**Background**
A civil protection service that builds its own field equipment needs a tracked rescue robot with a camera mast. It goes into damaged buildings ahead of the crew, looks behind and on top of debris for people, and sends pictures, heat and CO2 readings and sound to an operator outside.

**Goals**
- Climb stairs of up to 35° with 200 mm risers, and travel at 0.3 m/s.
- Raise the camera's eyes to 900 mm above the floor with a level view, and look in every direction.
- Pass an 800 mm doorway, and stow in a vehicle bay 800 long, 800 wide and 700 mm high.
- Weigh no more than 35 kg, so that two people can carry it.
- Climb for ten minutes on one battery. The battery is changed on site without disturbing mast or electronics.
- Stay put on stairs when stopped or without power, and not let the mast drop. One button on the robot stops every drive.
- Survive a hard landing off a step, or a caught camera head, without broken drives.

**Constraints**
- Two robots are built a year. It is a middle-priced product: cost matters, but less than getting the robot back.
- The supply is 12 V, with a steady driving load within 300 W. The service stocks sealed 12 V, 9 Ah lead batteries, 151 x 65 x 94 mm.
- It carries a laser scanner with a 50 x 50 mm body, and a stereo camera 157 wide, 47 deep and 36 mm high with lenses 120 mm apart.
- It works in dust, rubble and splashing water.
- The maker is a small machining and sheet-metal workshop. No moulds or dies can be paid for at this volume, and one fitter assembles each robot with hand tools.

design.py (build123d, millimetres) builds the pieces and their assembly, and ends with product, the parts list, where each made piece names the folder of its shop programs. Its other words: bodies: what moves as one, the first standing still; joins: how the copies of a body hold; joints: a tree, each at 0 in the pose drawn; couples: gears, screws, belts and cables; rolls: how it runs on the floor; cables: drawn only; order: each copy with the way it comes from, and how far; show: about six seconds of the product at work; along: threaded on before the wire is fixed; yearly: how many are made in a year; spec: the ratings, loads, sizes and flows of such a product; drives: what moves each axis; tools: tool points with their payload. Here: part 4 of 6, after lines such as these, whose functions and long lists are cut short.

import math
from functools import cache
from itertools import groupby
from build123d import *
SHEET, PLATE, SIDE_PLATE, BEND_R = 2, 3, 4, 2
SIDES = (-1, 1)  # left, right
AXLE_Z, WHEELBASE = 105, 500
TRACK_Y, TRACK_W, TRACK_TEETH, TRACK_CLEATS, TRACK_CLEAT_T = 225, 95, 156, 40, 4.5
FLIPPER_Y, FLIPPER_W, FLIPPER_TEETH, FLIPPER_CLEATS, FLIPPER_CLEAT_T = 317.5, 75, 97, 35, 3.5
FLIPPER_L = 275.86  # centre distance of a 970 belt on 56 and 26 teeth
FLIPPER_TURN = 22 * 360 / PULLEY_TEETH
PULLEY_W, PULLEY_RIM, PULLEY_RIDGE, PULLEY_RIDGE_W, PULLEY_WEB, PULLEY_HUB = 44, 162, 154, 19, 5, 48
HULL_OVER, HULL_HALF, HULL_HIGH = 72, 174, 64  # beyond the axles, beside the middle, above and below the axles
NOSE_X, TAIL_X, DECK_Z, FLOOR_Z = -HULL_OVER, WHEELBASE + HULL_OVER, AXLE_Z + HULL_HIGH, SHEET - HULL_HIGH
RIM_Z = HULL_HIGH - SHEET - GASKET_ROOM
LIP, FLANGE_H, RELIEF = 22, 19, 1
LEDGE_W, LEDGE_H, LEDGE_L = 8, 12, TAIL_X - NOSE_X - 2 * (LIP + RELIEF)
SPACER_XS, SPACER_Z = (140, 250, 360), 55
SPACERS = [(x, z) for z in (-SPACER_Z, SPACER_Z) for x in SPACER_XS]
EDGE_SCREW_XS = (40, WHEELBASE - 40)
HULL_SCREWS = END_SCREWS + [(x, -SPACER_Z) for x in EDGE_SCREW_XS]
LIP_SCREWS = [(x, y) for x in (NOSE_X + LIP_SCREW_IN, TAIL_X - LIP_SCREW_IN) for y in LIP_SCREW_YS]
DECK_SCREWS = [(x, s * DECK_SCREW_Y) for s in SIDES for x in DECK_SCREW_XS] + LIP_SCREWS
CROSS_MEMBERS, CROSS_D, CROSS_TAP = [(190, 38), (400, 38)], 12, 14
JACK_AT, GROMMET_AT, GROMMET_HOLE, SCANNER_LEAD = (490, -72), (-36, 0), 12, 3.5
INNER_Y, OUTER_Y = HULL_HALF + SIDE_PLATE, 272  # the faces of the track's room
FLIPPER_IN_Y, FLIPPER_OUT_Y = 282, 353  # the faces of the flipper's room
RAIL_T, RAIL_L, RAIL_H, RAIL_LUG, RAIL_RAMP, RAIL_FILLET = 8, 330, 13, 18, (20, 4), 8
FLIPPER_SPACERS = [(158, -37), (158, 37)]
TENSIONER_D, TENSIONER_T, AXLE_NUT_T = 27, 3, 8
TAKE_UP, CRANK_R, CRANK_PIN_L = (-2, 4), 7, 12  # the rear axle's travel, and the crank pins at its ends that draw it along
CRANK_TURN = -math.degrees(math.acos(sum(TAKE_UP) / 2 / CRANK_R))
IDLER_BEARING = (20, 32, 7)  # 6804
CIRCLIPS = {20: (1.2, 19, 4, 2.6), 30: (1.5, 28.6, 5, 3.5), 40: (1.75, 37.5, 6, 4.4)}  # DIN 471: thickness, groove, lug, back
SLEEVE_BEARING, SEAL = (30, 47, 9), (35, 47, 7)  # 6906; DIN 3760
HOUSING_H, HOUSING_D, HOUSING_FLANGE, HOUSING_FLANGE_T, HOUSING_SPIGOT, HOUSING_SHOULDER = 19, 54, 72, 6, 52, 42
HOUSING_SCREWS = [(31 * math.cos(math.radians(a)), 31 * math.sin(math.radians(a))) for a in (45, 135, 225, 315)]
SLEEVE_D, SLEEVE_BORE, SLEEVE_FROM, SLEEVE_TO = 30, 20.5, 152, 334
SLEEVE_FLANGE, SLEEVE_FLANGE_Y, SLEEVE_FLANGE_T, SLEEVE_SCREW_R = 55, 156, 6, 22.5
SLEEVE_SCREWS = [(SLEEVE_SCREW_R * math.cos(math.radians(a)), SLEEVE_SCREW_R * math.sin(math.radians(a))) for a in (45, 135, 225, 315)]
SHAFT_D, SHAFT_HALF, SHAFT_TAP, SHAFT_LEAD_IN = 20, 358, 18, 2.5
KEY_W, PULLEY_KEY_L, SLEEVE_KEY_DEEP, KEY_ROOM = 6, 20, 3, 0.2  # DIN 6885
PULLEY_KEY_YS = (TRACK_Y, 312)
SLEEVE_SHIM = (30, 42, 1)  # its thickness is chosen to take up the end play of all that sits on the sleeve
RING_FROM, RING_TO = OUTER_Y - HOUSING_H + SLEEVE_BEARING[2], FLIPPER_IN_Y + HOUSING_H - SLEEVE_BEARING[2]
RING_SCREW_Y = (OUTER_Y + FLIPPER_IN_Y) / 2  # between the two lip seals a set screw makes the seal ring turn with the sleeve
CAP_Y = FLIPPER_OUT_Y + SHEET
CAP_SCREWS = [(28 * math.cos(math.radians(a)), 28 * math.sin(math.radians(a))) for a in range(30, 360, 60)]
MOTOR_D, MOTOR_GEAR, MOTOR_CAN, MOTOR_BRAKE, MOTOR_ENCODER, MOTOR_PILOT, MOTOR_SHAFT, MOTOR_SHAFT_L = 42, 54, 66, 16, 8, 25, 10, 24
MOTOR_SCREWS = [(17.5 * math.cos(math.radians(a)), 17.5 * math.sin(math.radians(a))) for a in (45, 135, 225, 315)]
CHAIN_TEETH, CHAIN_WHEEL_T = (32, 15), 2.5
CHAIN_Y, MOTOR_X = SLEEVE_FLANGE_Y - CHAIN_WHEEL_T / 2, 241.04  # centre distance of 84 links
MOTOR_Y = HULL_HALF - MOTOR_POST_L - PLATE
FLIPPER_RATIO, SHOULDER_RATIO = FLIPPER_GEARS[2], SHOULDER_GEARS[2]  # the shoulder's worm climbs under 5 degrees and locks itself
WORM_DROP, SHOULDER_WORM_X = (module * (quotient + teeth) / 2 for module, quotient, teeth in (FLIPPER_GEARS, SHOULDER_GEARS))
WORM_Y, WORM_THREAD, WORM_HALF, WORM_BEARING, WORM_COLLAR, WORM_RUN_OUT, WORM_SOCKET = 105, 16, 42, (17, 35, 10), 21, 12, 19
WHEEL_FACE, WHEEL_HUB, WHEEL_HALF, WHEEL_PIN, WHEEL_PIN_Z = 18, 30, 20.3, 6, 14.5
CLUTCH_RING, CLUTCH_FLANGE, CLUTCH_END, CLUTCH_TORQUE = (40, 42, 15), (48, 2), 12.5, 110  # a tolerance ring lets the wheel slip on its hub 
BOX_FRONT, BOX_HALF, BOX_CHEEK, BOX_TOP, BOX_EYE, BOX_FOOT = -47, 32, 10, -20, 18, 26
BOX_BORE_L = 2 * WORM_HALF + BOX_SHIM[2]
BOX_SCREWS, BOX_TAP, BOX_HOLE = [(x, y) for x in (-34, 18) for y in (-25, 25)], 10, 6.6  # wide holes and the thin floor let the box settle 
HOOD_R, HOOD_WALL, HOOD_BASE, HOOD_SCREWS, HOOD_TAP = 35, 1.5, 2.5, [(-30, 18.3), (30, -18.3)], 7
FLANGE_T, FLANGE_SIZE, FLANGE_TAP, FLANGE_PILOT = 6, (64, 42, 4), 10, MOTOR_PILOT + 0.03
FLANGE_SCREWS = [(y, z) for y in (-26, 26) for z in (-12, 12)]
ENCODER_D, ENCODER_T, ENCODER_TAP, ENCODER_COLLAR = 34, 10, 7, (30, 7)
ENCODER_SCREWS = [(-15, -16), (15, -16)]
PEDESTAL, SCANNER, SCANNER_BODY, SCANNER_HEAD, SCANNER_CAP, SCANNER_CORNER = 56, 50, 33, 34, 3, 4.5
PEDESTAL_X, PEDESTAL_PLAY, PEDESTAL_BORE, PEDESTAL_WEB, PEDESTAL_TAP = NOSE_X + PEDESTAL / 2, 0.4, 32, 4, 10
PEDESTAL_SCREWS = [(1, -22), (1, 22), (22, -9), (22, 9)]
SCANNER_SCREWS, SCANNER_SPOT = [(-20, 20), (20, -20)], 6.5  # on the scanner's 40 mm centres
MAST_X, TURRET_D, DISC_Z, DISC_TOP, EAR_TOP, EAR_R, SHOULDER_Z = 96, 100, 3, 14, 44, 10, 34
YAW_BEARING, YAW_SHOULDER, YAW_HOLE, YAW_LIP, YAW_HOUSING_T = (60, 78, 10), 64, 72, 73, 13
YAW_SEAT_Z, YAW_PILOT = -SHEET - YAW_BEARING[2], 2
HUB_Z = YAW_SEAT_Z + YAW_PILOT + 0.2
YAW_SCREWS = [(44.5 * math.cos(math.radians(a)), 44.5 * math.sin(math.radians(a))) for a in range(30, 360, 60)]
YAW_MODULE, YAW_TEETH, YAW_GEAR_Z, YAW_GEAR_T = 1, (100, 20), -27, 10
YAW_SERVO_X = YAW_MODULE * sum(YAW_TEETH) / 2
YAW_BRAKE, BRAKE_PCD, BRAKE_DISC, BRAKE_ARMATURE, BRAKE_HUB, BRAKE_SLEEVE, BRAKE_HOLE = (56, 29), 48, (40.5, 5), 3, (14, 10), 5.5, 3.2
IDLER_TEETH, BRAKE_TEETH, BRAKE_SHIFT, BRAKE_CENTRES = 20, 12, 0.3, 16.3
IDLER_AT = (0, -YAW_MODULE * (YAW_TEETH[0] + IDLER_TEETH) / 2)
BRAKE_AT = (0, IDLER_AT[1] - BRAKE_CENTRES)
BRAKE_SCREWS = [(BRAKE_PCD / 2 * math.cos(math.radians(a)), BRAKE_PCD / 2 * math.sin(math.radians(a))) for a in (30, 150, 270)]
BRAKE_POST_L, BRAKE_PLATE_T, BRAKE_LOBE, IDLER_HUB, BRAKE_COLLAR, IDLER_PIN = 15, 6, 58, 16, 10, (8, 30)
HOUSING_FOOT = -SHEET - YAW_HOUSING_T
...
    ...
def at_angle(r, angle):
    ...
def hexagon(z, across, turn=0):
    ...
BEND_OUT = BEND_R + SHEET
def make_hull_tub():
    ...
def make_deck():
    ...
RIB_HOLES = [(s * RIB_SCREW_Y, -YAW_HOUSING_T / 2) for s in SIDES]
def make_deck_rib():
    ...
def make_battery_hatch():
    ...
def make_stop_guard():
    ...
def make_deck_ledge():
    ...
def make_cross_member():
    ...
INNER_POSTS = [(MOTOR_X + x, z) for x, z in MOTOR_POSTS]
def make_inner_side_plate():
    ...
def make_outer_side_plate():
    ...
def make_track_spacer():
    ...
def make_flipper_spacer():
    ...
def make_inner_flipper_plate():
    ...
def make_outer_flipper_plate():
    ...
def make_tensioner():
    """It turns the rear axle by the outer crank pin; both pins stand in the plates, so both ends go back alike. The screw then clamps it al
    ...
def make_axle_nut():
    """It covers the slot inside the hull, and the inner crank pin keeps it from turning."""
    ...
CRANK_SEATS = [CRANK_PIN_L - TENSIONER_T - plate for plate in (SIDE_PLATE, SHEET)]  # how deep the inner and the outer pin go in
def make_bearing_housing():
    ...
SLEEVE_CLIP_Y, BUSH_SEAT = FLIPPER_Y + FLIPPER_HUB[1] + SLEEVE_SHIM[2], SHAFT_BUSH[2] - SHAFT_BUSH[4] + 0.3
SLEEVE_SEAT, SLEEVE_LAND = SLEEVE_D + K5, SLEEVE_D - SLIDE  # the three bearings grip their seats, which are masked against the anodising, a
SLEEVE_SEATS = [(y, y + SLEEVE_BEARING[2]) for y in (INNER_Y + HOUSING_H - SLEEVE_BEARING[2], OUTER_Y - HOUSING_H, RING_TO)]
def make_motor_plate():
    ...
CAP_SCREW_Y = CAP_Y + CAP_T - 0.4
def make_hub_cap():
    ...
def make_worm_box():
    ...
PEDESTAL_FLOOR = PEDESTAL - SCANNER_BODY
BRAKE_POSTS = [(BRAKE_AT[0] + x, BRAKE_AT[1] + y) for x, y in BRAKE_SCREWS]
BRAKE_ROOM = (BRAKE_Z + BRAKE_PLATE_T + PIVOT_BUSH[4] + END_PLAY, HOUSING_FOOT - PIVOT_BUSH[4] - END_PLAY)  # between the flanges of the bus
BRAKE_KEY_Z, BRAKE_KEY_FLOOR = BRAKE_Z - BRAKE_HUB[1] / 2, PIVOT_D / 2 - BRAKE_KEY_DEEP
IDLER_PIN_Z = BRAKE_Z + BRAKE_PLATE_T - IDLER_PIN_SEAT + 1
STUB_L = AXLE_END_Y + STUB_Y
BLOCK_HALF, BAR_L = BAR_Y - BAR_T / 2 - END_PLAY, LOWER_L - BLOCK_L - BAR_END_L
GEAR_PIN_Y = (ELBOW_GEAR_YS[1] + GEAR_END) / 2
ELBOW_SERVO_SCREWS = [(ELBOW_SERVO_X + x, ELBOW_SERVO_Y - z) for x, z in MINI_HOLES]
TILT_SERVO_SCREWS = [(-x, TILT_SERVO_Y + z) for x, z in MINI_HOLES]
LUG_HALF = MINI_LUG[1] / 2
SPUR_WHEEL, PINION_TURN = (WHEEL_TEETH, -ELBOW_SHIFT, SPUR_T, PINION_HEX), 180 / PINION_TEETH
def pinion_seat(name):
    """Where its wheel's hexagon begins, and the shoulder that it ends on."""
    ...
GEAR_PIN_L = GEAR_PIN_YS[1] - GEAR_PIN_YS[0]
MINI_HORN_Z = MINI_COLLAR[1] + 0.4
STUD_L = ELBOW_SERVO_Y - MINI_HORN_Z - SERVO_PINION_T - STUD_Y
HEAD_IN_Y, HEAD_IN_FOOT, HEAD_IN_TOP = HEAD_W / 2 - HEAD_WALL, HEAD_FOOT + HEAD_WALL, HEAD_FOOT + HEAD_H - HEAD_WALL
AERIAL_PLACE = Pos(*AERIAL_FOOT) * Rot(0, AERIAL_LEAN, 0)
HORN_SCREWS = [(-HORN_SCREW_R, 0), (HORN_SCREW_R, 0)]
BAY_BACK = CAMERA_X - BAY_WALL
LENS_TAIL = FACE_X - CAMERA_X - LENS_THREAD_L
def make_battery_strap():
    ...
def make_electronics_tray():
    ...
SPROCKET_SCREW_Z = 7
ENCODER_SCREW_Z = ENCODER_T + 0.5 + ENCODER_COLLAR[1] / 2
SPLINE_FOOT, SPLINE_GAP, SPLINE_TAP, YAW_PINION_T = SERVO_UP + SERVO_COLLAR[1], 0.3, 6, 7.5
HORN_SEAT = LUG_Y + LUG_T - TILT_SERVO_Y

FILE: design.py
@cache
def make_camera_plug():
    """The angled plug of the camera's own lead."""
    with BuildPart() as angled:
        Box(*CAMERA_PLUG, align=DOWN)
        chamfer(angled.faces().sort_by(Axis.Z)[0].edges(), 1)
        Box(*(size - 0.1 for size in CAMERA_SOCKET), align=UP)
    return angled.part


RELAY_D, RELAY_L = LENS_BORE - 0.06, 68


@cache
def make_relay_lens():
    with BuildPart() as lens:
        Cylinder(RELAY_D / 2, RELAY_L, align=DOWN)
    return lens.part


@cache
def make_gas_sensor():
    with BuildPart() as module:
        Box(BAY_BACK - FACE_X - 0.5, BAY_W - 1, BOARD_T, align=UP)
        with Locations((2, -BAY_W / 2 + 11, BOARD_T)):
            Cylinder(7.5, 8, align=UP)
    return module.part


@cache
def make_thermopile():
    with BuildPart() as module:
        Box(18, 31, BOARD_T, align=UP)
        with Locations((0, 0, BOARD_T)):
            Cylinder(4.6, 8, align=UP)
    return module.part


@cache
def make_capsule(size):
    """The loudspeaker or the microphone, face down."""
    d, high = size
    with BuildPart() as capsule:
        revolve(half_section([(0, 0.4), (d - 2, 0.4), (d - 2, 0), (d, 0), (d, high / 2), (0.6 * d, high), (0, high)]), Axis.Z)
    return capsule.part


@cache
def make_aerial():
    with BuildPart() as aerial:
        revolve(half_section([(0, SMA_ZS[0]), (SMA_D, SMA_ZS[0]), (SMA_D, 0), (AERIAL_D, 0), (AERIAL_D, AERIAL_L, 0.8), (0, AERIAL_L)]), Axis.Z)
    return aerial.part


@cache
def make_aerial_jack():
    tip, shoulder, tail = SMA_ZS
    with BuildPart() as jack:
        revolve(half_section([(0, tail), (4, tail), (4, shoulder - 2), (SMA_D, shoulder - 2), (SMA_D, tip, 0.3), (4.6, tip), (4.6, tip - 2), (0, tip - 2)]), Axis.Z)
        extrude(hexagon(shoulder, SMA_HEX[0]), -SMA_HEX[1])
    return jack.part


TERMINALS = [(s * 22, -BATTERY[1] / 2 + 14) for s in SIDES]


@cache
def make_battery():
    with BuildPart() as battery:
        Box(*BATTERY, align=UP)
        fillet(battery.faces().sort_by(Axis.Z)[-1].edges() + battery.edges().filter_by(Axis.Z), 2.5)
        with Locations(*[(x, y, BATTERY[2]) for x, y in TERMINALS]):
            Box(6.3, 0.8, 6, align=UP)
    return battery.part


@cache
def make_battery_pad():
    with BuildPart() as pad:
        Box(*PAD, align=UP)
    return pad.part


CLIP_Z, LEAD_D, HARNESS_D = 9.5, 4, 11.2


@cache
def make_cable_clip(d, foot):
    """A lead, or all of the mast's leads, snap into it along y."""
    with BuildPart() as clip:
        Box(foot, foot, 1.5, align=UP)
        with BuildSketch(Plane.XZ):
            Rectangle(3, CLIP_Z, align=(Align.CENTER, Align.MIN))
            with Locations((0, CLIP_Z)):
                Circle(d / 2 + 1.2)
                Circle(d / 2, mode=Mode.SUBTRACT)
                Rectangle(0.7 * d, d, align=(Align.CENTER, Align.MIN), mode=Mode.SUBTRACT)
        extrude(amount=4, both=True)
    return clip.part


TIE_HEAD, TIE_APART = (4.5, 4.5, 3.5), (HORN_ROD + TIED_D) / 2


@cache
def make_horn_tie():
    """Drawn tight round the shoe's horn and the leads beside it, with its tail cut off."""
    with BuildPart() as tie:
        with BuildSketch():
            add(two_circles(HORN_ROD / 2 + TIE_T, TIED_D / 2 + TIE_T, TIE_APART))
            add(two_circles(HORN_ROD / 2, TIED_D / 2, TIE_APART), mode=Mode.SUBTRACT)
        extrude(amount=TIE_W / 2, both=True)
        with Locations(Pos(-HORN_ROD / 2 - TIE_T / 2, 0, 0) * TO_FRONT):
            Box(*TIE_HEAD, align=UP)
    return tie.part


@cache
def make_push_in_tie():
    """The leads run through it along x; its split arrowhead snaps behind the wall."""
    stem = TIE_HOLE - 0.1
    with BuildPart() as tie:
        revolve(half_section([(0, -TUBE_WALL - 3), (stem - 2, -TUBE_WALL - 3), (stem + 0.9, -TUBE_WALL), (stem, -TUBE_WALL), (stem, 0), (2 * stem, 0), (2 * stem, 0.8),
                              (TIE_HEAD[0], 0.8), (TIE_HEAD[0], TIE_RISE - TIED_D / 2), (0, TIE_RISE - TIED_D / 2)]), Axis.Z)
        slab(-stem, stem, -1, 1, -TUBE_WALL - 3, 0, Mode.SUBTRACT)
        with BuildSketch(Plane.YZ):
            with Locations((0, TIE_RISE)):
                Circle(TIED_D / 2 + TIE_T)
                Circle(TIED_D / 2 + 0.05, mode=Mode.SUBTRACT)
        extrude(amount=TIE_W / 2, both=True)
    return tie.part


# The mast's leads lie in a ring: each one's diameter, and its angle from the left where they are tied at the elbow
BUNDLE = {"elbow": (2, 0), "camera": (LEAD_D, 56), "head": (LEAD_D, 154), "aerial": (2.8, 225), "servo": (3, 281), "shoulder": (2, 326)}
SEALED_D, SEAL_TURN = 12.6, -65  # in the turret the ring is spread, so that the silicone runs between them


@cache
def make_cable_seal():
    with BuildPart() as seal:
        with BuildSketch(Plane.XY.offset(CABLE_WAY_TOP)):
            with Locations(CABLE_OUT):
                Circle(CABLE_BORE / 2)
            for d, angle in BUNDLE.values():
                holes([Vector(CABLE_OUT) + Vector(at_angle((SEALED_D - d) / 2, math.radians(SEAL_TURN + angle)))], d)
        extrude(amount=DISC_TOP - CABLE_WAY_TOP)
    return seal.part


def port_place(name, port):
    ((length, width, high), _), (face, shift) = CASES[name], PORTS[name][port]
    way = Vector(FACES[face])
    side = Vector(0, 1, 0) if way.X or (way.Z and width > length) else Vector(1, 0, 0)
    return Plane(Vector(way.X * length, way.Y * width, (1 + way.Z) * high) / 2 + side * shift, side, way).location


@cache
def make_case(name):
    """A cased unit with its sockets, and two M3 holes below."""
    (length, width, high), (_, y) = CASES[name]
    with BuildPart() as case:
        Box(length, width, high, align=UP)
        fillet(case.edges().filter_by(Axis.Z), 3)
        chamfer(case.faces().sort_by(Axis.Z)[-1].edges(), 1)
        with Locations(*[Pos(0, hole - y) * OVER for _, hole in case_screws(name)]):
            bore(3, 6)
        with Locations(*[port_place(name, port) for port in PORTS[name]]):
            Box(*PORT, align=DOWN, mode=Mode.SUBTRACT)
    return case.part


@cache
def make_rear_camera():
    with BuildPart() as camera:
        Box(*REAR_CAMERA, align=DOWN)
        fillet(camera.edges().filter_by(Axis.Z), 3)
        Cylinder(REAR_LENS_D / 2, 8, align=UP)
        with Locations(*[(0, y - REAR_CAMERA_Y) for y in REAR_CAMERA_SCREWS]):
            bore(3, 6)
    return camera.part


@cache
def make_panel_unit(d, collar, rise, deep):
    """A threaded barrel with a collar, as switches, sensors and sockets for a panel have it."""
    with BuildPart() as unit:
        revolve(half_section([(0, -deep), (d - 1.5, -deep), (d - 1.5, -PANEL_THREAD), (d, -PANEL_THREAD), (d, 0), (collar, 0), (collar, rise, 0.2 * rise), (0.55 * d, rise), (0.55 * d, rise - 1), (0, rise - 1)]), Axis.Z)
    return unit.part


PANEL_THREAD, STOP_RISE, KEY_SWITCH = 8, 5, (KEY_D, 30, 9, 45)


@cache
def make_key_switch():
    with BuildPart() as switch:
        add(make_panel_unit(*KEY_SWITCH))
        slab(0.2 - KEY_NOTCH[1], 0, 0.1 - KEY_NOTCH[0] / 2, KEY_NOTCH[0] / 2 - 0.1, 0.2 - SHEET, 0)
    return switch.part


@cache
def make_charging_socket():  # 5.5 x 2.1
    with BuildPart() as socket:
        revolve(half_section([(0, -13), (6.5, -13), (6.5, -PANEL_THREAD), (8, -PANEL_THREAD), (8, 0), (10, 0), (10, 2), (5.7, 2), (5.7, -9), (2, -9), (2, 1), (0, 1)]), Axis.Z)
    return socket.part


@cache
def make_stop_head():
    with BuildPart() as head:
        revolve(half_section([(0, -1), (0.55 * STOP_D - 0.2, -1), (0.55 * STOP_D - 0.2, 8), (30, 8, 1), (30, 22), (0, 22)]), Axis.Z)
        fillet(head.edges().sort_by(Axis.Z)[-1], 7)
    return head.part


# ======== Where the pieces stand, and the order in which they go together
PLACES, BODIES, JOINS = {}, {"hull": []}, []
SIDE = {-1: "left", 1: "right"}
X, Y, Z = Vector(1, 0, 0), Vector(0, 1, 0), Vector(0, 0, 1)

CHASSIS, DECK = Pos(0, 0, AXLE_Z), Pos(0, 0, DECK_Z)
FLOOR = CHASSIS * Pos(0, 0, FLOOR_Z)
MAST = DECK * Pos(MAST_X, 0, 0)
LOWER = MAST * Pos(0, 0, SHOULDER_Z) * Rot(0, -LOWER_LIFT, 0)
ELBOW = LOWER * Pos(LOWER_L, 0, 0)
UPPER = Pos(ELBOW.position) * Rot(0, UPPER_LIFT, 0) * Rot(0, 0, 180)
WRIST = UPPER * Pos(UPPER_L, 0, 0)
HEAD = Pos(WRIST.position)


def across(y, u=0, v=0, turn=0, spin=0):
    """A frame in a side's plane, turned about the front axis: z points left."""
    return CHASSIS * Pos(0, y, 0) * TO_LEFT * Rot(0, 0, turn) * Pos(u, v) * Rot(0, 0, spin)


def outward(s, y, *where, **how):
    return across(s * y, *where, **how) * (OVER if s > 0 else Pos())


def inward(s, y, *where, **how):
    return outward(s, y, *where, **how) * OVER


def flat(s, y, thick, *where, **how):
    """A flat piece from y outward that lies the same way up on both sides."""
    return across(-y if s < 0 else y + thick, *where, **how)


def along(frame, way=Z):
    return [round(v, 6) for v in (frame * Pos(way)).position - frame.position]


def point(frame, *p):
    return [round(v, 3) for v in (frame * Pos(*p)).position]


def last(name):
    return f"{name}-{len(PLACES[name])}" if name in PLACES else name


def sided(name, s):
    return f"{name}-{SIDES.index(s) + 1}"


def stand(name, body, places, **joins):
    """Sets copies of a piece on a body, joins them to what is named, and gives their names."""
    copies = []
    for place in places if isinstance(places, list) else [places]:
        PLACES.setdefault(name, []).append(place)
        copies.append(last(name))
        JOINS.extend([copies[-1], last(other), how] for how, other in joins.items())
    BODIES.setdefault(body, []).extend(copies)
    return copies


def put(copies, way, travel, then=()):
    if then:
        return {"put": copies, "path": [list(move) for move in (Vector(*way) * travel, *then)]}
    return {"put": copies, "from": list(way), "travel": travel}


def fit(name, body, places, travel, way=Z, then=(), **joins):
    """A step in which copies come in along a way of their own frame; then: the moves further out."""
    return put(stand(name, body, places, **joins), along(PLACES[name][-1], way), travel, then)


def first(name, body, place):
    return {"put": stand(name, body, place)}


def built(name, steps, way, travel):
    """A group that is built aside, and the step that brings it."""
    return [{"group": name, "steps": steps}, put([f"@{name}"], way, travel)]


def each_side(steps):
    return [step for s in SIDES for step in steps(s)]


def screws(kind, m, length, body, places, then=()):
    return fit(f"{kind} screw M{m}x{length}", body, places, length + 2, then=then)


def hull_screws(s, length, y, places, aside):
    """Screws that are brought down into the hull, and driven outward."""
    return screws("Button", 4, length, "hull", [inward(s, y, *p) for p in places], [-s * 22 * Y, aside * X, 140 * Z])


def bearing(size, inner, outer, place, way, travel, on=None, within=None):
    rings = stand(f"Inner ring {size}", inner, place, **({"press": on} if on else {})) + stand(f"Outer ring {size}", outer, place, **({"press": within} if within else {}))
    return put(rings, along(place, way), travel)


def unit(name, fixed, moving, case, output=None):
    """The fixed and the moving part of a motor or servo."""
    return stand(f"{name} case", fixed, case) + stand(f"{name} output", moving, output or case)


def housing(body, face, place, plate_t):
    """A housing on its plate, with its seal."""
    behind = place * Pos(0, 0, -plate_t)
    return [fit("Bearing housing", body, place, 4),
            screws("Button", 4, plate_t + HOUSING_FLANGE_T, body, [behind * Pos(x, y) * OVER for x, y in HOUSING_SCREWS]),
            fit("Lip seal", body, place * Pos(0, 0, SEAL[2]) * OVER if face else place, 12, Z if face else -Z, press="Bearing housing")]


def sleeve_bearing(s, body, seat):
    """It is warmed, and pushed along the sleeve by its inner ring."""
    y = SLEEVE_SEATS[seat][0]
    return bearing(6906, f"{SIDE[s]} sleeve", body, outward(s, y), Z, SLEEVE_TO - y + 2, on=sided("Drive sleeve", s))


def pulley_key(s, y):
    return fit("Key 6x6x20", f"{SIDE[s]} sleeve", outward(s, y) * Pos(SLEEVE_D / 2 - SLEEVE_KEY_DEEP, 0, 0) * TO_REAR, 6)


def side_frame(s):
    sleeve, rotor = f"{SIDE[s]} sleeve", f"{SIDE[s]} motor"
    motor, sprocket = outward(s, MOTOR_Y, MOTOR_X, 0), outward(s, CHAIN_Y, MOTOR_X, 0)
    return built(f"{SIDE[s]} frame", [
        first("Inner side plate", "hull", flat(s, HULL_HALF, SIDE_PLATE)),
        *housing("hull", True, outward(s, INNER_Y), SIDE_PLATE),
        *built(f"{SIDE[s]} drive", [
            first("Drive sleeve", sleeve, outward(s, SLEEVE_FROM)),
            fit("Shaft bush", sleeve, inward(s, SLEEVE_FROM), 12, press="Drive sleeve"),
            fit("Chain wheel", sleeve, inward(s, SLEEVE_FLANGE_Y), 8),
            screws("Button", 4, 8, sleeve, [inward(s, SLEEVE_FLANGE_Y - CHAIN_WHEEL_T, *p) for p in SLEEVE_SCREWS])], -s * Y, 170),
        sleeve_bearing(s, "hull", 0),
        fit("Motor post", "hull", [inward(s, HULL_HALF, *p) for p in INNER_POSTS], 10),
        screws("Button", 5, 10, "hull", [outward(s, INNER_Y, *p) for p in INNER_POSTS]),
        *built(f"{SIDE[s]} gearmotor", [
            first("Motor plate", "hull", outward(s, MOTOR_Y, MOTOR_X, 0)),
            put(unit("Gearmotor", "hull", rotor, motor), -s * Y, 28),
            screws("Sunk", 4, 10, "hull", [motor * Pos(x, y, PLATE) for x, y in MOTOR_SCREWS]),
            fit("Motor sprocket", rotor, sprocket, 15),
            screws("Set", 4, 6, rotor, sprocket * Pos(-MOTOR_SHAFT / 2 - 6, 0, SPROCKET_SCREW_Z) * TO_FRONT)], -s * Y, 30),
        screws("Button", 5, 10, "hull", [inward(s, MOTOR_Y, *p) for p in INNER_POSTS]),
        {"put": stand("Chain", "hull", across(s * CHAIN_Y)), "in_place": "wound"}], s * Y, 175)


def rail_places(s, y, z):
    return flat(s, y, RAIL_T, WHEELBASE / 2, z, spin=0 if z > 0 else 180)


def spacer_row(s, z, inside, length):
    """A rail against the inner plate, three spacers through it, and their screws from inside the hull."""
    return [put(stand("Track rail", "hull", rail_places(s, INNER_Y, z)), s * Y, 10),
            fit("Track spacer", "hull", [outward(s, INNER_Y, x, z) for x in SPACER_XS], 10),
            hull_screws(s, length, HULL_HALF - inside, [(x, z) for x in SPACER_XS], 50 if z < 0 else 1)]

def idler(name, wheel, axle, body, turning, place, spin=0):
    half, wide = PULLEY_W / 2, IDLER_BEARING[2]
    return {"group": name, "steps": [
        first(wheel, turning, place),
        bearing(6804, body, turning, place * Pos(0, 0, -half), -Z, 9, within=wheel),
        bearing(6804, body, turning, place * Pos(0, 0, half - wide), Z, 9, within=wheel),
        fit(axle, body, place * Rot(0, 0, spin), 72, -Z),
        fit("Circlip 20", body, place * Pos(0, 0, half), 27, snap=axle)]}


def main_track(s):
    sleeve, spin = f"{SIDE[s]} sleeve", -s * CRANK_TURN
    crank = lambda side, y: side(s, y, WHEELBASE, 0, spin=CRANK_TURN)
    rear = idler(f"{SIDE[s]} rear wheel", "Rear idler", "Rear axle", "hull", f"{SIDE[s]} idler", outward(s, TRACK_Y, WHEELBASE, 0), spin)
    rear["steps"] += [fit("Spring pin 3x12", "hull", crank(side, y) * Pos(CRANK_R, 0, CRANK_PIN_L / 2 - deep), CRANK_PIN_L, press="Rear axle")
                      for side, y, deep in zip((inward, outward), (INNER_Y, OUTER_Y), CRANK_SEATS)]
    return [
        pulley_key(s, PULLEY_KEY_YS[0]),
        fit("Main pulley", sleeve, outward(s, TRACK_Y), 142),
        sleeve_bearing(s, "hull", 1),
        rear, put([f"@{SIDE[s]} rear wheel"], s * Y, 20),
        fit("Axle nut", "hull", crank(inward, HULL_HALF), 4, then=[-s * 12 * Y, 100 * Z]),
        {"put": stand("Main track", "hull", across(s * TRACK_Y)), "in_place": "wound"},
        put(stand("Track rail", "hull", [rail_places(s, OUTER_Y - RAIL_T, z) for z in (-SPACER_Z, SPACER_Z)]), s * Y, 12),
        *built(f"{SIDE[s]} cover", [first("Outer side plate", "hull", flat(s, OUTER_Y, SHEET)), *housing("hull", False, inward(s, OUTER_Y), SHEET)], s * Y, 85),
        fit("Seal ring", sleeve, outward(s, RING_FROM), 76),
        screws("Set", 3, 3, sleeve, outward(s, RING_SCREW_Y) * Pos(SLEEVE_LAND / 2 + 3, 0, 0) * TO_REAR)]


def track_screws(s):
    """The outer side plate floats on its bearing until the flipper shaft has aimed both sleeves. Only then is it screwed fast, and the belt tightened."""
    outside = OUTER_Y + SHEET
    return [
        screws("Button", 4, 10, "hull", [outward(s, outside, *p) for p in SPACERS]),
        fit("Tensioner", "hull", outward(s, outside, WHEELBASE, 0, spin=CRANK_TURN), 4),
        screws("Cap", 6, 110, "hull", outward(s, outside + TENSIONER_T, WHEELBASE, 0))]


def flipper_inside(s):
    sleeve, turn, back, own = f"{SIDE[s]} sleeve", FLIPPER_TURN, FLIPPER_IN_Y - SHEET, sided("Drive sleeve", s)
    return [
        *built(f"{SIDE[s]} flipper", [
            first("Inner flipper plate", "flippers", flat(s, back, SHEET, turn=turn)),
            *housing("flippers", False, outward(s, FLIPPER_IN_Y, turn=turn), SHEET),
            put(stand("Flipper guide", "flippers", flat(s, FLIPPER_IN_Y, RAIL_T, turn=turn)), s * Y, 10),
            fit("Flipper spacer", "flippers", [outward(s, FLIPPER_IN_Y, *p, turn=turn) for p in FLIPPER_SPACERS], 10),
            screws("Button", 4, 10, "flippers", [inward(s, back, *p, turn=turn) for p in FLIPPER_SPACERS]),
            idler(f"{SIDE[s]} tip wheel", "Tip idler", "Tip axle", "flippers", f"{SIDE[s]} tip", outward(s, FLIPPER_Y, FLIPPER_L, 0, turn=turn)),
            put([f"@{SIDE[s]} tip wheel"], s * Y, 20),
            screws("Button", 6, 12, "flippers", inward(s, back, FLIPPER_L, 0, turn=turn))], s * Y, 60),
        sleeve_bearing(s, "flippers", 2),
        pulley_key(s, PULLEY_KEY_YS[1]),
        fit("Flipper pulley", sleeve, outward(s, FLIPPER_Y), 60),
        fit("Sleeve shim", sleeve, outward(s, SLEEVE_CLIP_Y - SLEEVE_SHIM[2]), 12),
        fit("Circlip 30", sleeve, outward(s, SLEEVE_CLIP_Y), 12, snap=own),
        fit("Shaft bush", sleeve, outward(s, SLEEVE_TO), 12, press=own),
        {"put": stand("Flipper track", "flippers", across(s * FLIPPER_Y, turn=turn)), "in_place": "wound"},
        put(stand("Flipper guide", "flippers", flat(s, FLIPPER_OUT_Y - RAIL_T, RAIL_T, turn=turn)), s * Y, 12)]


SHAFT = across(0, turn=FLIPPER_TURN)
WORM = CHASSIS * Pos(0, WORM_Y, -WORM_DROP) * TO_REAR * Rot(0, 0, 180)
WHEEL, CLUTCH = across(WORM_Y), across(WORM_Y, turn=FLIPPER_TURN)
FLIPPER_MOTOR = CHASSIS * Pos(WORM_HALF + FLANGE_T, WORM_Y, -WORM_DROP) * TO_FRONT
ENCODER, BOX = across(WORM_Y - BOX_HALF), CHASSIS * Pos(0, WORM_Y, 0)


def flipper_drive():
    flange = WORM * Pos(0, 0, WORM_HALF) * Rot(0, 0, -90)
    return [
        *built("flipper gearbox", [
            first("Worm box", "hull", BOX),
            *(fit("Shaft bush", "hull", BOX * Pos(0, s * (BOX_HALF - BOX_CHEEK), 0) * (TO_LEFT if s > 0 else TO_RIGHT), 12, press="Worm box") for s in SIDES),
            fit("Box shim", "hull", WORM * Pos(0, 0, WORM_HALF - BOX_BORE_L), BOX_BORE_L + 2),
            *built("worm with bearings", [
                first("Flipper worm", "flipper worm", WORM),
                bearing(7003, "flipper worm", "hull", WORM * Pos(0, 0, -WORM_HALF), -Z, 12, on="Flipper worm"),
                bearing(7003, "flipper worm", "hull", WORM * Pos(0, 0, WORM_HALF - WORM_BEARING[2]), Z, 12, on="Flipper worm")], X, BOX_BORE_L + 2),
            *built("flipper gearmotor", [
                first("Motor flange", "hull", flange),
                put(unit("Flipper gearmotor", "hull", "flipper worm", FLIPPER_MOTOR * Rot(0, 0, 180), FLIPPER_MOTOR), X, 28),
                screws("Sunk", 4, 12, "hull", [flange * Pos(*p) * OVER for p in MOTOR_SCREWS])], X, 22),
            screws("Button", 4, 12, "hull", [flange * Pos(*p, FLANGE_T) for p in FLANGE_SCREWS]),
            *built("slip clutch", [
                first("Clutch hub", "flippers", CLUTCH),
                fit("Tolerance ring", "flippers", CLUTCH, WHEEL_HALF + WHEEL_FACE, -Z),
                fit("Flipper wheel", "flippers", WHEEL, WHEEL_HALF + WHEEL_FACE, -Z, press="Tolerance ring"),
                fit("Circlip 40", "flippers", CLUTCH * Pos(0, 0, -WHEEL_FACE / 2 - CIRCLIPS[CLUTCH_RING[0]][0]), 12, -Z, snap="Clutch hub")], Z, 56),
            put(stand("Encoder case", "hull", ENCODER) + stand("Encoder ring", "flippers", ENCODER), -Y, 5),
            screws("Cap", 3, 16, "hull", [ENCODER * Pos(*p, ENCODER_T) for p in ENCODER_SCREWS])], Z, 150)]


def flipper_shaft():
    """The worm box is screwed down only when the shaft has lined it up."""
    return [
        fit("Flipper shaft", "flippers", SHAFT, 2 * SHAFT_HALF + 2),
        screws("Button", 5, 10, "hull", [FLOOR * Pos(x, WORM_Y + y, -SHEET) * OVER for x, y in BOX_SCREWS]),
        fit("Spring pin 6x30", "flippers", CLUTCH * Pos(0, 0, WHEEL_PIN_Z) * TO_REAR, WHEEL_HUB + 2, press="Flipper shaft"),
        screws("Set", 4, 6, "flippers", ENCODER * Pos(0, SHAFT_D / 2 + 6, ENCODER_SCREW_Z) * TO_RIGHT),
        fit("Box hood", "hull", BOX, 90),
        screws("Button", 3, 8, "hull", [BOX * Pos(*p, BOX_TOP + HOOD_BASE) for p in HOOD_SCREWS])]


def flipper_outside(s):
    turn = FLIPPER_TURN
    return [
        *built(f"{SIDE[s]} flipper cover", [
            first("Outer flipper plate", "flippers", flat(s, FLIPPER_OUT_Y, SHEET, turn=turn)),
            fit("Hub cap", "flippers", outward(s, CAP_Y, turn=turn), 22, glue="Flipper shaft"),
            screws("Button", 4, 6, "flippers", [inward(s, FLIPPER_OUT_Y, *p, turn=turn) for p in CAP_SCREWS])], s * Y, 26),
        screws("Sunk", 8, 20, "flippers", outward(s, CAP_SCREW_Y)),
        screws("Button", 4, 10, "flippers", [outward(s, CAP_Y, *p, turn=turn) for p in FLIPPER_SPACERS]),
        screws("Button", 6, 12, "flippers", outward(s, CAP_Y, FLIPPER_L, 0, turn=turn))]


BOARD_Z = STANDOFF_L - SHEET  # above the floor
TRAY_TOP, TAIL = CHASSIS * Pos(0, 0, TRAY_Z), CHASSIS * Pos(TAIL_X, 0, 0)
STRAP_PLACE = FLOOR * Pos(BATTERY_X, 0, 0)
BATTERY_PLACE, HULL_CLIP = STRAP_PLACE * Pos(0, 0, HATCH_Z + PAD_ROOM), (28, -28)
STOP_GUARD = TAIL * Pos(0, STOP_Y, 0) * TO_REAR * Rot(0, 0, 90)
PANEL_UNITS = {  # where, and thread, collar, rise and depth; across and height of its nut
    "Stop button": (TAIL * Pos(0, STOP_Y, 0) * TO_REAR, (STOP_D, 20, STOP_RISE, 34), (19, 4)),
    "Key switch": (TAIL * Pos(0, KEY_Y, 0) * TO_REAR, KEY_SWITCH, (27, 5)),
    "Ultrasonic ranger": (TAIL * Pos(0, SONAR_Y, 0) * TO_REAR, (SONAR_D, 22, 6, 40), (24, 4)),
    "Breather": (TAIL * Pos(0, *BREATHER_AT) * TO_REAR, (BREATHER_D, 17, 6, 10), (17, 5)),
    "Charging socket": (DECK * Pos(*JACK_AT), (8, 10, 2, 13), (13, 4))}


def cased(names, top):
    return [step for name in names for step in (
        fit(name, "hull", top * Pos(*CASES[name][1]), 10, then=[12 * X, 130 * Z]), screws("Button", 3, 6, "hull", [top * Pos(*p, -SHEET) * OVER for p in case_screws(name)]))]


def panel_unit(name):
    place, (d, _, _, deep), (_, high) = PANEL_UNITS[name]
    parts = stand(name, "hull", place) + (stand("Stop head", "hull", place * Pos(0, 0, STOP_RISE)) if name == "Stop button" else [])
    clear_of_lip = [-LIP * X, 40 * Z] if name == "Breather" else ()
    return [put(parts, along(place), deep + 2), fit(f"Panel nut M{d}", "hull", place * Pos(0, 0, -SHEET - high), deep, -Z, clear_of_lip)]


def electrics():
    boards = [("Driver board", DRIVERS_AT), ("Main board", [MAIN_AT]), ("Power board", [POWER_AT])]
    return [
        *(fit(name, "hull", [FLOOR * Pos(*at, BOARD_Z) for at in places], 130) for name, places in boards),
        screws("Button", 3, 6, "hull", [FLOOR * Pos(*p, BOARD_Z + BOARD_T) for p in BOARD_POSTS]),
        *cased(ON_FLOOR, FLOOR),
        *built("electronics", [
            first("Electronics tray", "hull", TRAY_TOP * Pos(0, 0, -SHEET)), *cased(ON_TRAY, TRAY_TOP),
            fit("Rubber buffer", "hull", [FLOOR * Pos(*p) for p in BUFFERS], 5, -Z),
            screws("Button", 4, 5, "hull", [TRAY_TOP * Pos(*p) for p in BUFFERS])], Z, 150),
        screws("Button", 4, 5, "hull", [FLOOR * Pos(*p, -SHEET) * OVER for p in BUFFERS]),
        fit("Harness clip", "hull", FLOOR * Pos(*HULL_CLIP), 130, glue="Hull tub"),
        *built("strap", [first("Battery strap", "hull", STRAP_PLACE),
                         fit("Clinch nut", "hull", [STRAP_PLACE * Pos(0, s * STRAP_SCREW_Y, SHEET) for s in SIDES], 4, press="Battery strap")], Z, 150),
        screws("Button", 4, 8, "hull", [STRAP_PLACE * Pos(0, s * STRAP_SCREW_Y, -SHEET) * OVER for s in SIDES]),
        fit("Stop guard", "hull", STOP_GUARD, 5),
        screws("Button", 4, 8, "hull", [STOP_GUARD * Pos(*p, SHEET) for p in GUARD_SCREWS]),
        *(step for name in list(PANEL_UNITS)[:-1] for step in panel_unit(name)),
        fit("Rear camera", "hull", TAIL * Pos(-SHEET, REAR_CAMERA_Y, 0) * TO_REAR, 45, -Z, [100 * Z]),
        screws("Button", 3, 6, "hull", [TAIL * Pos(0, y, 0) * TO_REAR for y in REAR_CAMERA_SCREWS])]


def battery():
    """It goes in last and from below, so that it is changed without lifting the deck."""
    top = FLOOR * Pos(0, 0, HATCH_Z)
    return [
        fit("Battery", "hull", BATTERY_PLACE, 110, -Z),
        *built("hatch", [
            first("Battery hatch", "hull", top * Pos(0, 0, -PLATE)),
            fit("Hatch gasket", "hull", top, 4, glue="Battery hatch"),
            fit("Hatch shim", "hull", [top * Pos(*p) for p in HATCH_SCREWS], 4, glue="Battery hatch"),
            fit("Battery pad", "hull", top * Pos(BATTERY_X, 0, 0), 8, glue="Battery hatch")], -Z, 12),
        screws("Sunk", 4, 10, "hull", [top * Pos(*p, -PLATE) * OVER for p in HATCH_SCREWS])]


YAW_SERVO = MAST * Pos(YAW_SERVO_X, 0, HOUSING_FOOT - YAW_POST_L - SERVO_EAR_T) * Rot(0, 0, YAW_SERVO_TURN)
SHOULDER_SERVO = MAST * Pos(SHOULDER_WORM_X, 0, YAW_GEAR_Z - SHOULDER_POST_L - SERVO_EAR_T) * Rot(0, 0, SHOULDER_SERVO_TURN)
WORM_PHASE = 180 - SHOULDER_RATIO * LOWER_LIFT % 360  # its groove takes the sector's tooth
SHOULDER_WORM = MAST * Pos(SHOULDER_WORM_X, 0, SHOULDER_Z) * Rot(0, 0, WORM_PHASE)


def turret():
    worm_turn, on_spline = Pos(SHOULDER_SERVO.position) * Rot(0, 0, WORM_PHASE), Pos(0, 0, SPLINE_FOOT + SPLINE_GAP)
    coupler = worm_turn * on_spline
    gear_foot, pinion_turn = MAST * Pos(0, 0, YAW_GEAR_Z), Pos(YAW_SERVO.position) * Rot(0, 0, 180 / YAW_TEETH[1])
    ribs = [DECK * Pos(x, 0, -SHEET) * Rot(0, 0, 90 * s) * TO_LEFT for x, s in zip(RIB_XS, SIDES)]
    return [
        *built("yaw bearing", [
            first("Yaw housing", "hull", MAST * Pos(0, 0, -SHEET)),
            bearing("60x78", "turret", "hull", MAST * Pos(0, 0, YAW_SEAT_Z), Z, 12, within="Yaw housing"),
            fit("Idler pin", "hull", MAST * Pos(*IDLER_AT, IDLER_PIN_Z + IDLER_PIN[1] / 2), YAW_HOUSING_T + 2, -Z, press="Yaw housing"),
            fit("Pivot bush", "hull", MAST * Pos(*BRAKE_AT, HOUSING_FOOT) * OVER, 7, press="Yaw housing"),
            *(step for rib in ribs for step in (fit("Deck rib", "hull", rib, 5), screws("Button", 4, 16, "hull", [rib * Pos(*p, RIB_T / 2) for p in RIB_HOLES])))], -Z, 5),
        screws("Button", 4, 8, "hull", [MAST * Pos(*p) for p in YAW_SCREWS]),
        screws("Sunk", 3, 8, "hull", [DECK * Pos(*p) for p in RIB_DECK_SCREWS]),
        *built("turret", [
            first("Turret", "turret", MAST),
            fit("Gear dowel", "turret", MAST * Pos(*GEAR_DOWEL, HUB_Z + GEAR_DOWEL_IN - GEAR_DOWEL_L / 2), GEAR_DOWEL_L, -Z, press="Turret"),
            bearing(7000, "shoulder worm", "turret", MAST * Pos(SHOULDER_WORM_X, 0, DISC_TOP - TOP_BEARING[2]), Z, 10, within="Turret")], Z, 22),
        fit("Yaw gear", "turret", MAST, 12, -Z),
        screws("Cap", 4, 25, "turret", [gear_foot * Pos(*p) * OVER for p in GEAR_SCREWS]),
        bearing(708, "shoulder worm", "turret", gear_foot * Pos(SHOULDER_WORM_X, 0, 0), -Z, 9, within="Yaw gear"),
        fit("Shoulder worm", "shoulder worm", SHOULDER_WORM, 64),
        *(fit("Worm nut", "shoulder worm", gear_foot * Pos(SHOULDER_WORM_X, 0, -k * WORM_NUT[1]), 22, -Z) for k in (1, 2)),
        fit("Worm hood", "turret", MAST, 32),
        screws("Button", 3, 8, "turret", [MAST * Pos(*p, DISC_TOP + COWL_BASE[1]) for p in COWL_SCREWS]),
        fit("Spline coupler", "shoulder worm", coupler, 14, -Z),
        screws("Set", 4, 4, "shoulder worm", coupler * Pos(WORM_TAIL / 2 - SHOULDER_FLAT[0] + 4, 0, COUPLER_SCREW_Z) * TO_REAR),
        fit("Hexagon post M3x35", "turret", [gear_foot * Pos(*p) * OVER for p in SHOULDER_POSTS], 8),
        put(unit("Shoulder servo", "turret", "shoulder worm", SHOULDER_SERVO, worm_turn), -Z, 20),
        screws("Button", 3, 8, "turret", [SHOULDER_SERVO * Pos(*p) * OVER for p in SERVO_HOLES]),
        fit("Hexagon post M3x20", "hull", [MAST * Pos(*p, HOUSING_FOOT) * OVER for p in YAW_POSTS], 8),
        *built("yaw drive", [{"put": unit("Yaw servo", "hull", "yaw pinion", YAW_SERVO, pinion_turn)},
                             fit("Yaw pinion", "yaw pinion", pinion_turn * on_spline, 6),
                             screws("Button", 3, 8, "yaw pinion", pinion_turn * on_spline * Pos(0, 0, YAW_PINION_T))], -Z, 24),
        screws("Button", 3, 8, "hull", [YAW_SERVO * Pos(*p) * OVER for p in SERVO_HOLES])]


YAW_BRAKE_PLACE = MAST * Pos(*BRAKE_AT, BRAKE_Z)


def yaw_brake():
    idler, shaft, plate = MAST * Pos(*IDLER_AT) * Rot(0, 0, 180 / IDLER_TEETH), MAST * Pos(*BRAKE_AT), YAW_BRAKE_PLACE
    return [
        *built("brake idler", [first("Brake idler", "brake idler", idler),
                               *(fit("Pivot bush", "brake idler", idler * Pos(0, 0, z) * way, 7, press="Brake idler") for z, way in zip(BRAKE_ROOM, (OVER, Pos())))], -Z, 20),
        fit("Brake pinion", "brake pinion", shaft, 22, -Z),
        fit("Hexagon post M3x15", "hull", [MAST * Pos(*p, HOUSING_FOOT) * OVER for p in BRAKE_POSTS], 8),
        *built("brake plate", [first("Brake plate", "hull", plate), fit("Pivot bush", "hull", plate * Pos(0, 0, BRAKE_PLATE_T), 7, press="Brake plate")], -Z, 20),
        fit("Key 2x2x8", "brake pinion", shaft * Pos(BRAKE_KEY_FLOOR, 0, BRAKE_KEY_Z) * TO_REAR, 3),
        put(unit("Yaw brake", "hull", "brake pinion", plate), -Z, 14),
        screws("Cap", 3, 40, "hull", [plate * Pos(*p, -YAW_BRAKE[1]) * OVER for p in BRAKE_SCREWS])]


def on_left_bar(x):
    return LOWER * Pos(x, BAR_T / 2 - BAR_Y, 0) * TO_RIGHT


def foot(s):
    """A ring goes into the block, and the foot with its two bushes is pressed into the ring."""
    body, name, out = "lower link", f"{SIDE[s].capitalize()} foot", lambda y: LOWER * Pos(0, s * y, 0) * (TO_RIGHT if s > 0 else TO_LEFT)
    steps = [
        fit("Foot ring", body, out((BLOCK_SLOT[1] + BLOCK_HALF) / 2), FOOT_RING[2] + 2, press="Shoulder block"),
        *built(name.lower(), [
            first(name, body, LOWER * Pos(0, s * BAR_Y, 0)),
            fit("Liner", body, out(BLOCK_SLOT[1]), LINER_L + 2, -Z, press=name),
            fit("Pivot bush", body, out(BAR_Y + BAR_T / 2), 7, press=name)], s * Y, FOOT_RING[2] + 3)]
    JOINS.append([last(name), last("Foot ring"), "press"])
    return steps


def lower_link():
    body, axis = "lower link", MAST * Pos(0, 0, SHOULDER_Z) * TO_LEFT
    return [
        {"group": body, "steps": [
            first("Shoulder block", body, LOWER),
            put(stand("Shoulder sector", body, LOWER * TO_LEFT), along(LOWER, -Z), 20),
            fit("Dowel", body, LOWER * Pos(SECTOR_PIN_X, 0, 0) * TO_RIGHT, 46, press="Shoulder block"),
            *each_side(foot),
            put(stand("Potentiometer case", body, LOWER * Pos(0, POT_Y, 0) * TO_LEFT, glue="Left foot") + stand("Potentiometer rotor", "turret", axis * Pos(0, 0, -POT_Y)), along(LOWER, -Z), 20),
            *(step for s, name in zip(SIDES, ("Left bar", "Right bar")) for step in (
                fit(name, body, LOWER * Pos(BLOCK_L, s * BAR_Y, 0), PLUG_L + 2, X, glue=name.replace("bar", "foot")),
                fit("Bar end", body, ELBOW * Pos(0, s * BAR_Y, 0), PLUG_L + 2, X, glue=name),
                fit("Spring pin 3x20", body, [LOWER * Pos(x, s * BAR_Y, 0) for x in BAR_PIN_XS], BAR_W + 2, press=name))),
            fit("Oval grommet", body, [on_left_bar(x) for x in BAR_SLOT_XS], 4)]},
        {"put": [f"@{body}"], "path": [[-4, 0, 0], [0, 0, 40]]},
        fit("Shoulder axle", "turret", axis, 2 * AXLE_END_Y, -Z),
        fit("Shoulder stub", "turret", axis * Pos(0, 0, AXLE_END_Y - STUB_L / 2), STUB_L + 2),
        screws("Set", 4, 6, "turret", [MAST * Pos(0, s * EAR_SCREW_Y, SHOULDER_Z + PIVOT_D / 2 - low + 6) for s, low in zip(SIDES, (PIVOT_PLAY / 2, AXLE_FLAT[0]))])]


def on_upper(x, y, turn=0):
    return UPPER * Pos(x, y, 0) * TO_RIGHT * Rot(0, 0, turn)


ELBOW_SERVO = UPPER * Pos(ELBOW_SERVO_X, ELBOW_SERVO_Y, 0) * TO_LEFT
TILT_SERVO = WRIST * Pos(0, TILT_SERVO_Y, 0) * TO_RIGHT * Rot(0, 0, 180)
HORN = HEAD * Pos(0, -TILT_SERVO_Y, 0) * TO_LEFT


def elbow_stage(name):
    """A pinion with its wheel, slid into the frame from the elbow's end."""
    (x, _, wheel), (free, shoulder), stage = STAGES[name], pinion_seat(name), name.lower().replace("pinion", "stage")
    return built(stage, [first(name, stage, on_upper(x, 0, PINION_TURN)),
                         fit("Spur wheel", stage, on_upper(x, wheel), 24, Z if free > shoulder else -Z, glue=name)], along(UPPER, -X), x + 20)

def disc_place(k):
    """The first pair lies with its inner edge on the pinion, and the last with its inner edge under the pin's head."""
    pair, upper = divmod(k, 2)
    low = BRAKE_Y - DISC_STACK + pair * (DISC_H + DISC[2]) + upper * DISC[2]
    return on_upper(FIRST_X, low) if pair % 2 else on_upper(FIRST_X, low + DISC_H) * OVER


def elbow_drive():
    body, pinion_turn, right = "upper link", ELBOW_SERVO * Rot(0, 0, 180 / SERVO_TEETH), -CORE_W / 2
    return built("elbow drive", [
        first("Elbow frame", body, UPPER),
        fit("Gear bush", body, [on_upper(x, right + GEAR_BUSH[2]) * OVER for x in (LAST_X, ELBOW_SERVO_X)], 5, press="Elbow frame"),
        fit("Gear bush", body, on_upper(LAST_X, GEAR_ROOM[1]), 12, press="Elbow frame"),
        *built("elbow servo", [{"put": unit("Elbow servo", body, "servo pinion", ELBOW_SERVO, pinion_turn)},
                               fit("Servo pinion", "servo pinion", pinion_turn * Pos(0, 0, MINI_HORN_Z), 5)], along(UPPER, Z), 20),
        fit("Servo stud", "servo pinion", pinion_turn * Pos(0, 0, MINI_HORN_Z + SERVO_PINION_T), STUD_L + STUD_THREAD + 2),
        screws("Button", 3, 8, body, [UPPER * Pos(*p, LUG_HALF) for p in ELBOW_SERVO_SCREWS]),
        put(stand("Brake lining", body, on_upper(FIRST_X, GEAR_ROOM[0]), glue="Elbow frame"), along(UPPER, Z), 20),
        *elbow_stage("First pinion"),
        *(put(stand("Disc spring", body, disc_place(k)), along(UPPER, Y), 16) for k in range(DISCS)),
        fit("Brake pin", body, on_upper(FIRST_X, 0), CORE_W + 2),
        *(step for name in ("Second pinion", "Third pinion") for step in (*elbow_stage(name), fit("Gear pin", body, on_upper(STAGES[name][0], sum(GEAR_PIN_YS) / 2), GEAR_PIN_L + 2, -Z))),
        *elbow_stage("Last pinion"),
        fit("Sensor pin", "last stage", on_upper(LAST_X, 0), CORE_W + 2, press="Last pinion"),
        fit("Sensor magnet", "last stage", on_upper(LAST_X, MAGNET_Y), 8, glue="Sensor pin"),
        fit("Angle sensor", body, on_upper(LAST_X, SENSOR_Y), 5, glue="Elbow frame")], along(UPPER, -X), FRAME_L + 12)


def upper_link():
    body = "upper link"
    return [
        *built(body, [
            first("Upper link", body, UPPER),
            *elbow_drive(),
            screws("Button", 3, 8, body, [UPPER * Pos(*p, -UPPER_T / 2) * OVER for p in FRAME_SCREWS]),
            *(fit("Pivot bush", body, UPPER * Pos(0, s * UPPER_W / 2, 0) * (TO_RIGHT if s > 0 else TO_LEFT), 7, press="Elbow frame") for s in SIDES),
            put(stand("Elbow gear", "lower link", on_upper(0, ELBOW_GEAR_YS[0])), along(UPPER, -X), 22),
            *built("wrist", [
                first("Wrist", body, WRIST),
                put(unit("Tilt servo", body, "head", TILT_SERVO, HORN), along(UPPER, -Z), 22),
                screws("Button", 3, 6, body, [WRIST * Pos(*p, -LUG_HALF) * OVER for p in TILT_SERVO_SCREWS])], along(UPPER, X), WRIST_PLUG + 2),
            screws("Button", 3, 8, body, [WRIST * Pos(*p, -UPPER_T / 2) * OVER for p in WRIST_SCREWS])], along(LOWER, X), 30),
        fit("Elbow axle", "lower link", ELBOW * TO_LEFT, ELBOW_AXLE_L + 2),
        fit("Spring pin 3x20", "lower link", [ELBOW * Pos(0, s * BAR_Y, 0) for s in SIDES], BAR_W + 2, -Z, press="Elbow axle"),
        fit("Spring pin 3x14", "lower link", UPPER * Pos(0, GEAR_PIN_Y, 0), 20, press="Elbow axle"),
        fit("Elbow cap", body, UPPER, ELBOW_CAP_L + UPPER_T, -X, snap="Upper link")]


def lead_grips():
    """Once the leads are through, they are given their loops and tied; then the turret is sealed round them."""
    return [
        fit("Lead shoe", "upper link", UPPER, 6, -Z),
        screws("Cap", 2, 10, "upper link", [UPPER * Pos(*p, -UPPER_T / 2 - SHOE_T) * OVER for p in SHOE_SCREWS]),
        {"put": stand("Horn tie", "upper link", UPPER * Pos(HORN_TIE_X, HORN_Y, HORN_Z) * TO_REAR * Rot(0, 0, 90), tie="Lead shoe"), "in_place": "tied"},
        fit("Push-in tie", "lower link", [on_left_bar(x) for x in BAR_TIE_XS], 6, snap="Left bar"),
        {"put": stand("Cable seal", "turret", MAST, glue="Turret"), "in_place": "poured"}]


FACE = HEAD * Pos(FACE_X, 0, HEAD_MID) * TO_REAR * Rot(0, 0, 90)
THERMOPILE_AT, HEAD_CLIP = (-12, 24), (-42, -32)
CAMERA_PLUG_PLACE = Pos(CAMERA_X + CAMERA_PLUG_AT[0], CAMERA_PLUG_AT[1], LENS_Z - CAMERA[2] / 2)


def head():
    body, horn = "head", HORN
    springs = HEAD * Pos(0, UPPER_W / 2 + TILT_SHOULDER - TILT_SPRING_H, 0) * TO_RIGHT  # where the rims of the two meet
    lenses = [HEAD * Pos(FACE_X, s * LENS_Y, LENS_Z) * TO_FRONT for s in SIDES]
    return [
        *built(body, [
            first("Head shell", body, HEAD),
            fit("Aerial jack", body, HEAD * AERIAL_PLACE, 13, -Z),
            fit("Jack nut", body, HEAD * AERIAL_PLACE * Pos(0, 0, SMA_ZS[1] + SHELF_T), 10),
            fit("Tilt bush", body, HEAD * Pos(0, LUG_Y + LUG_T, 0) * TO_RIGHT, 6, press="Head shell"),
            fit("Brake lining", body, HEAD * Pos(0, LUG_Y, 0) * TO_LEFT, 6, glue="Head shell"),
            *({"put": stand(name, body, HEAD * Pos(*at, HEAD_IN_FOOT), glue="Head shell"), "path": [[0, 0, 10], [-70, 0, 0]]}
              for name, at in (("Loudspeaker", SPEAKER_AT), ("Microphone", MIC_AT), ("Cable clip", HEAD_CLIP))),
            put(stand("Stereo camera", body, HEAD * Pos(CAMERA_X, 0, LENS_Z)) + stand("Camera plug", body, HEAD * CAMERA_PLUG_PLACE), -X, HEAD_DEEP),
            screws("Button", 3, 8, body, [HEAD * Pos(HEAD_BACK, s * CAMERA_SCREW_Y, LENS_Z) * TO_REAR for s in SIDES]),
            *built("bay", [first("Sensor bay", body, HEAD),
                           fit("Thermopile", body, HEAD * Pos(BAY_BACK, *THERMOPILE_AT) * TO_FRONT, 28, glue="Sensor bay"),
                           fit("Gas sensor", body, HEAD * Pos((FACE_X + BAY_BACK) / 2, 0, BAY_FOOT), 28, -X, glue="Sensor bay")], -X, 32),
            fit("Sensor board", body, FACE, 8, -Z),
            *(step for k, place in enumerate(lenses) for step in built(f"lens {k + 1}", [
                first("Lens tube", body, place), fit("Relay lens", body, place * Pos(0, 0, LENS_L - 1.5), RELAY_L + 3),
                screws("Set", 3, 3, body, place * Pos(-RELAY_D / 2 - 3, 0, FOCUS_SCREW_Z) * TO_FRONT)], -X, 2 - LENS_TAIL))], -X, 28),
        fit("Tilt shim", "upper link", springs * Pos(0, 0, -TILT_SPRING_H - TILT_SHIM[2]), 8),
        fit("Tilt spring", "upper link", springs * OVER, 8, -Z),
        fit("Tilt spring", "upper link", springs, 8),
        fit("Tilt pivot", "upper link", HEAD * Pos(0, UPPER_W / 2, 0) * TO_RIGHT, 18),
        fit("Tilt horn", body, horn, 12),
        screws("Cap", 2.5, 10, body, horn * Pos(0, 0, HORN_SEAT + HORN_T)),
        fit("Horn screw", body, [horn * Pos(*p, HORN_SEAT + HORN_T) for p in HORN_SCREWS], 8),
        fit("Aerial", body, HEAD * AERIAL_PLACE, 8)]


SCANNER_PLACE = DECK * Pos(PEDESTAL_X, 0, PEDESTAL_FLOOR)


def deck():
    pedestal = DECK * Pos(PEDESTAL_X, 0, 0)
    slits = [CHASSIS * Pos(x, s * (HULL_HALF - BEND_OUT / 2), z) * turn * over
                for x, turn in ((NOSE_X, Pos()), (TAIL_X, Rot(0, 0, 180))) for z, over in ((-HULL_HIGH, Pos()), (RIM_Z, OVER)) for s in SIDES]
    return [
        {"put": stand("Corner bead", "hull", slits, glue="Hull tub"), "in_place": "poured"},
        fit("Deck gasket", "hull", CHASSIS * Pos(0, 0, RIM_Z), 30),
        fit("Deck shim", "hull", [CHASSIS * Pos(*p, RIM_Z) for p in DECK_SCREWS], 4),
        *built("deck", [
            first("Deck", "hull", DECK),
            fit("Grommet", "hull", DECK * Pos(*GROMMET_AT), 6),
            *panel_unit("Charging socket"),
            *built("scanner", [first("Scanner pedestal", "hull", pedestal),
                               put(stand("Scanner", "hull", SCANNER_PLACE) + stand("Scanner cap", "hull", SCANNER_PLACE * Pos(0, 0, SCANNER_BODY + SCANNER_HEAD)), Z, SCANNER_BODY + 2),
                               screws("Cap", 3, 8, "hull", [SCANNER_PLACE * Pos(*p, -PEDESTAL_WEB) * OVER for p in SCANNER_SCREWS])], Z, 6),
            screws("Button", 4, 10, "hull", [pedestal * Pos(*p, -SHEET) * OVER for p in PEDESTAL_SCREWS]),
            *turret(), *yaw_brake(), *lower_link(), *upper_link(), *head(), *lead_grips()], Z, 135),
        screws("Sunk", 3, 8, "hull", [DECK * Pos(*p) for p in DECK_SCREWS])]


ORDER = [
    first("Hull tub", "hull", CHASSIS),
    fit("Standoff", "hull", [FLOOR * Pos(*p, -SHEET) for p in BOARD_POSTS], STANDOFF_L + 2, -Z, press="Hull tub"),
    fit("Clinch nut", "hull", [FLOOR * Pos(*p) for p in HATCH_SCREWS], 4, press="Hull tub"),
    fit("Clinch nut", "hull", [STOP_GUARD * Pos(*p, -SHEET) * OVER for p in GUARD_SCREWS], 4, press="Hull tub"),
    *(fit("Lip nut", "hull", [CHASSIS * Pos(x, y, RIM_Z - SHEET) * OVER for x, y in LIP_SCREWS if x * end > 0], 4, then=[-end * LIP * X, 20 * Z], press="Hull tub") for end in SIDES),
    *each_side(lambda s: [
        *side_frame(s),
        *(hull_screws(s, 6, HULL_HALF - SHEET, [p for p in HULL_SCREWS if (p[0] - WHEELBASE / 2) * end > 0], -25 * end) for end in SIDES),
        *spacer_row(s, -SPACER_Z, SHEET, 12)]),
    *flipper_drive(), *electrics(),
    put(stand("Cross member", "hull", [across(0, *p) for p in CROSS_MEMBERS]), Z, 60),
    *each_side(lambda s: [
        screws("Button", 6, 12, "hull", [outward(s, INNER_Y, *p) for p in CROSS_MEMBERS]),
        fit("Deck ledge", "hull", CHASSIS * Pos(WHEELBASE / 2, s * (HULL_HALF - LEDGE_W / 2), SPACER_Z) * Rot(90 + 90 * s, 0, 0), 40, -s * Z),
        screws("Button", 4, 12, "hull", [inward(s, HULL_HALF - LEDGE_W, x, SPACER_Z) for x in EDGE_SCREW_XS]),
        *spacer_row(s, SPACER_Z, LEDGE_W, 20), *main_track(s), *flipper_inside(s)]),
    *flipper_shaft(), *each_side(track_screws), *each_side(flipper_outside), *deck(), *battery()]
# On spur wheels, hub caps and the elbow's magnet the glue is a retaining compound, and on the angle sensors' cases a spot of silicone; the stick-on pieces bring their own
# Every screw in metal gets medium threadlocker, which is not listed as a join
JOINS += [["Spline coupler-1", "Shoulder servo output-1", "press"], ["Tolerance ring-1", "Clutch hub-1", "press"]]
JOINS += [["Scanner pedestal-1", "Deck-1", "glue"], ["Infrared ranger-1", "Hull tub-1", "glue"]]  # both are bedded in silicone over their openings

if __name__ == "__main__":
    assembly = Compound(children=[
        *[place * make_hull_tub() for place in PLACES["Hull tub"]],  # Hull tub
        *[place * make_deck() for place in PLACES["Deck"]],  # Deck
        *[place * make_deck_rib() for place in PLACES["Deck rib"]],  # Deck rib
        *[place * make_battery_hatch() for place in PLACES["Battery hatch"]],  # Battery hatch
        *[place * make_stop_guard() for place in PLACES["Stop guard"]],  # Stop guard
        *[place * make_battery_strap() for place in PLACES["Battery strap"]],  # Battery strap
        *[place * make_electronics_tray() for place in PLACES["Electronics tray"]],  # Electronics tray
        *[place * make_inner_side_plate() for place in PLACES["Inner side plate"]],  # Inner side plate
        *[place * make_outer_side_plate() for place in PLACES["Outer side plate"]],  # Outer side plate
        *[place * make_inner_flipper_plate() for place in PLACES["Inner flipper plate"]],  # Inner flipper plate
        *[place * make_outer_flipper_plate() for place in PLACES["Outer flipper plate"]],  # Outer flipper plate
        *[place * make_tensioner() for place in PLACES["Tensioner"]],  # Tensioner
        *[place * make_axle_nut() for place in PLACES["Axle nut"]],  # Axle nut
        *[place * make_hub_cap() for place in PLACES["Hub cap"]],  # Hub cap
        *[place * make_deck_ledge() for place in PLACES["Deck ledge"]],  # Deck ledge
        *[place * make_cross_member() for place in PLACES["Cross member"]],  # Cross member
        *[place * make_track_spacer() for place in PLACES["Track spacer"]],  # Track spacer
        *[place * make_flipper_spacer() for place in PLACES["Flipper spacer"]],  # Flipper spacer
        *[place * make_bearing_housing() for place in PLACES["Bearing housing"]],  # Bearing housing
        *[place * make_motor_plate() for place in PLACES["Motor plate"]],  # Motor plate
        *[place * make_worm_box() for place in PLACES["Worm box"]],  # Worm box
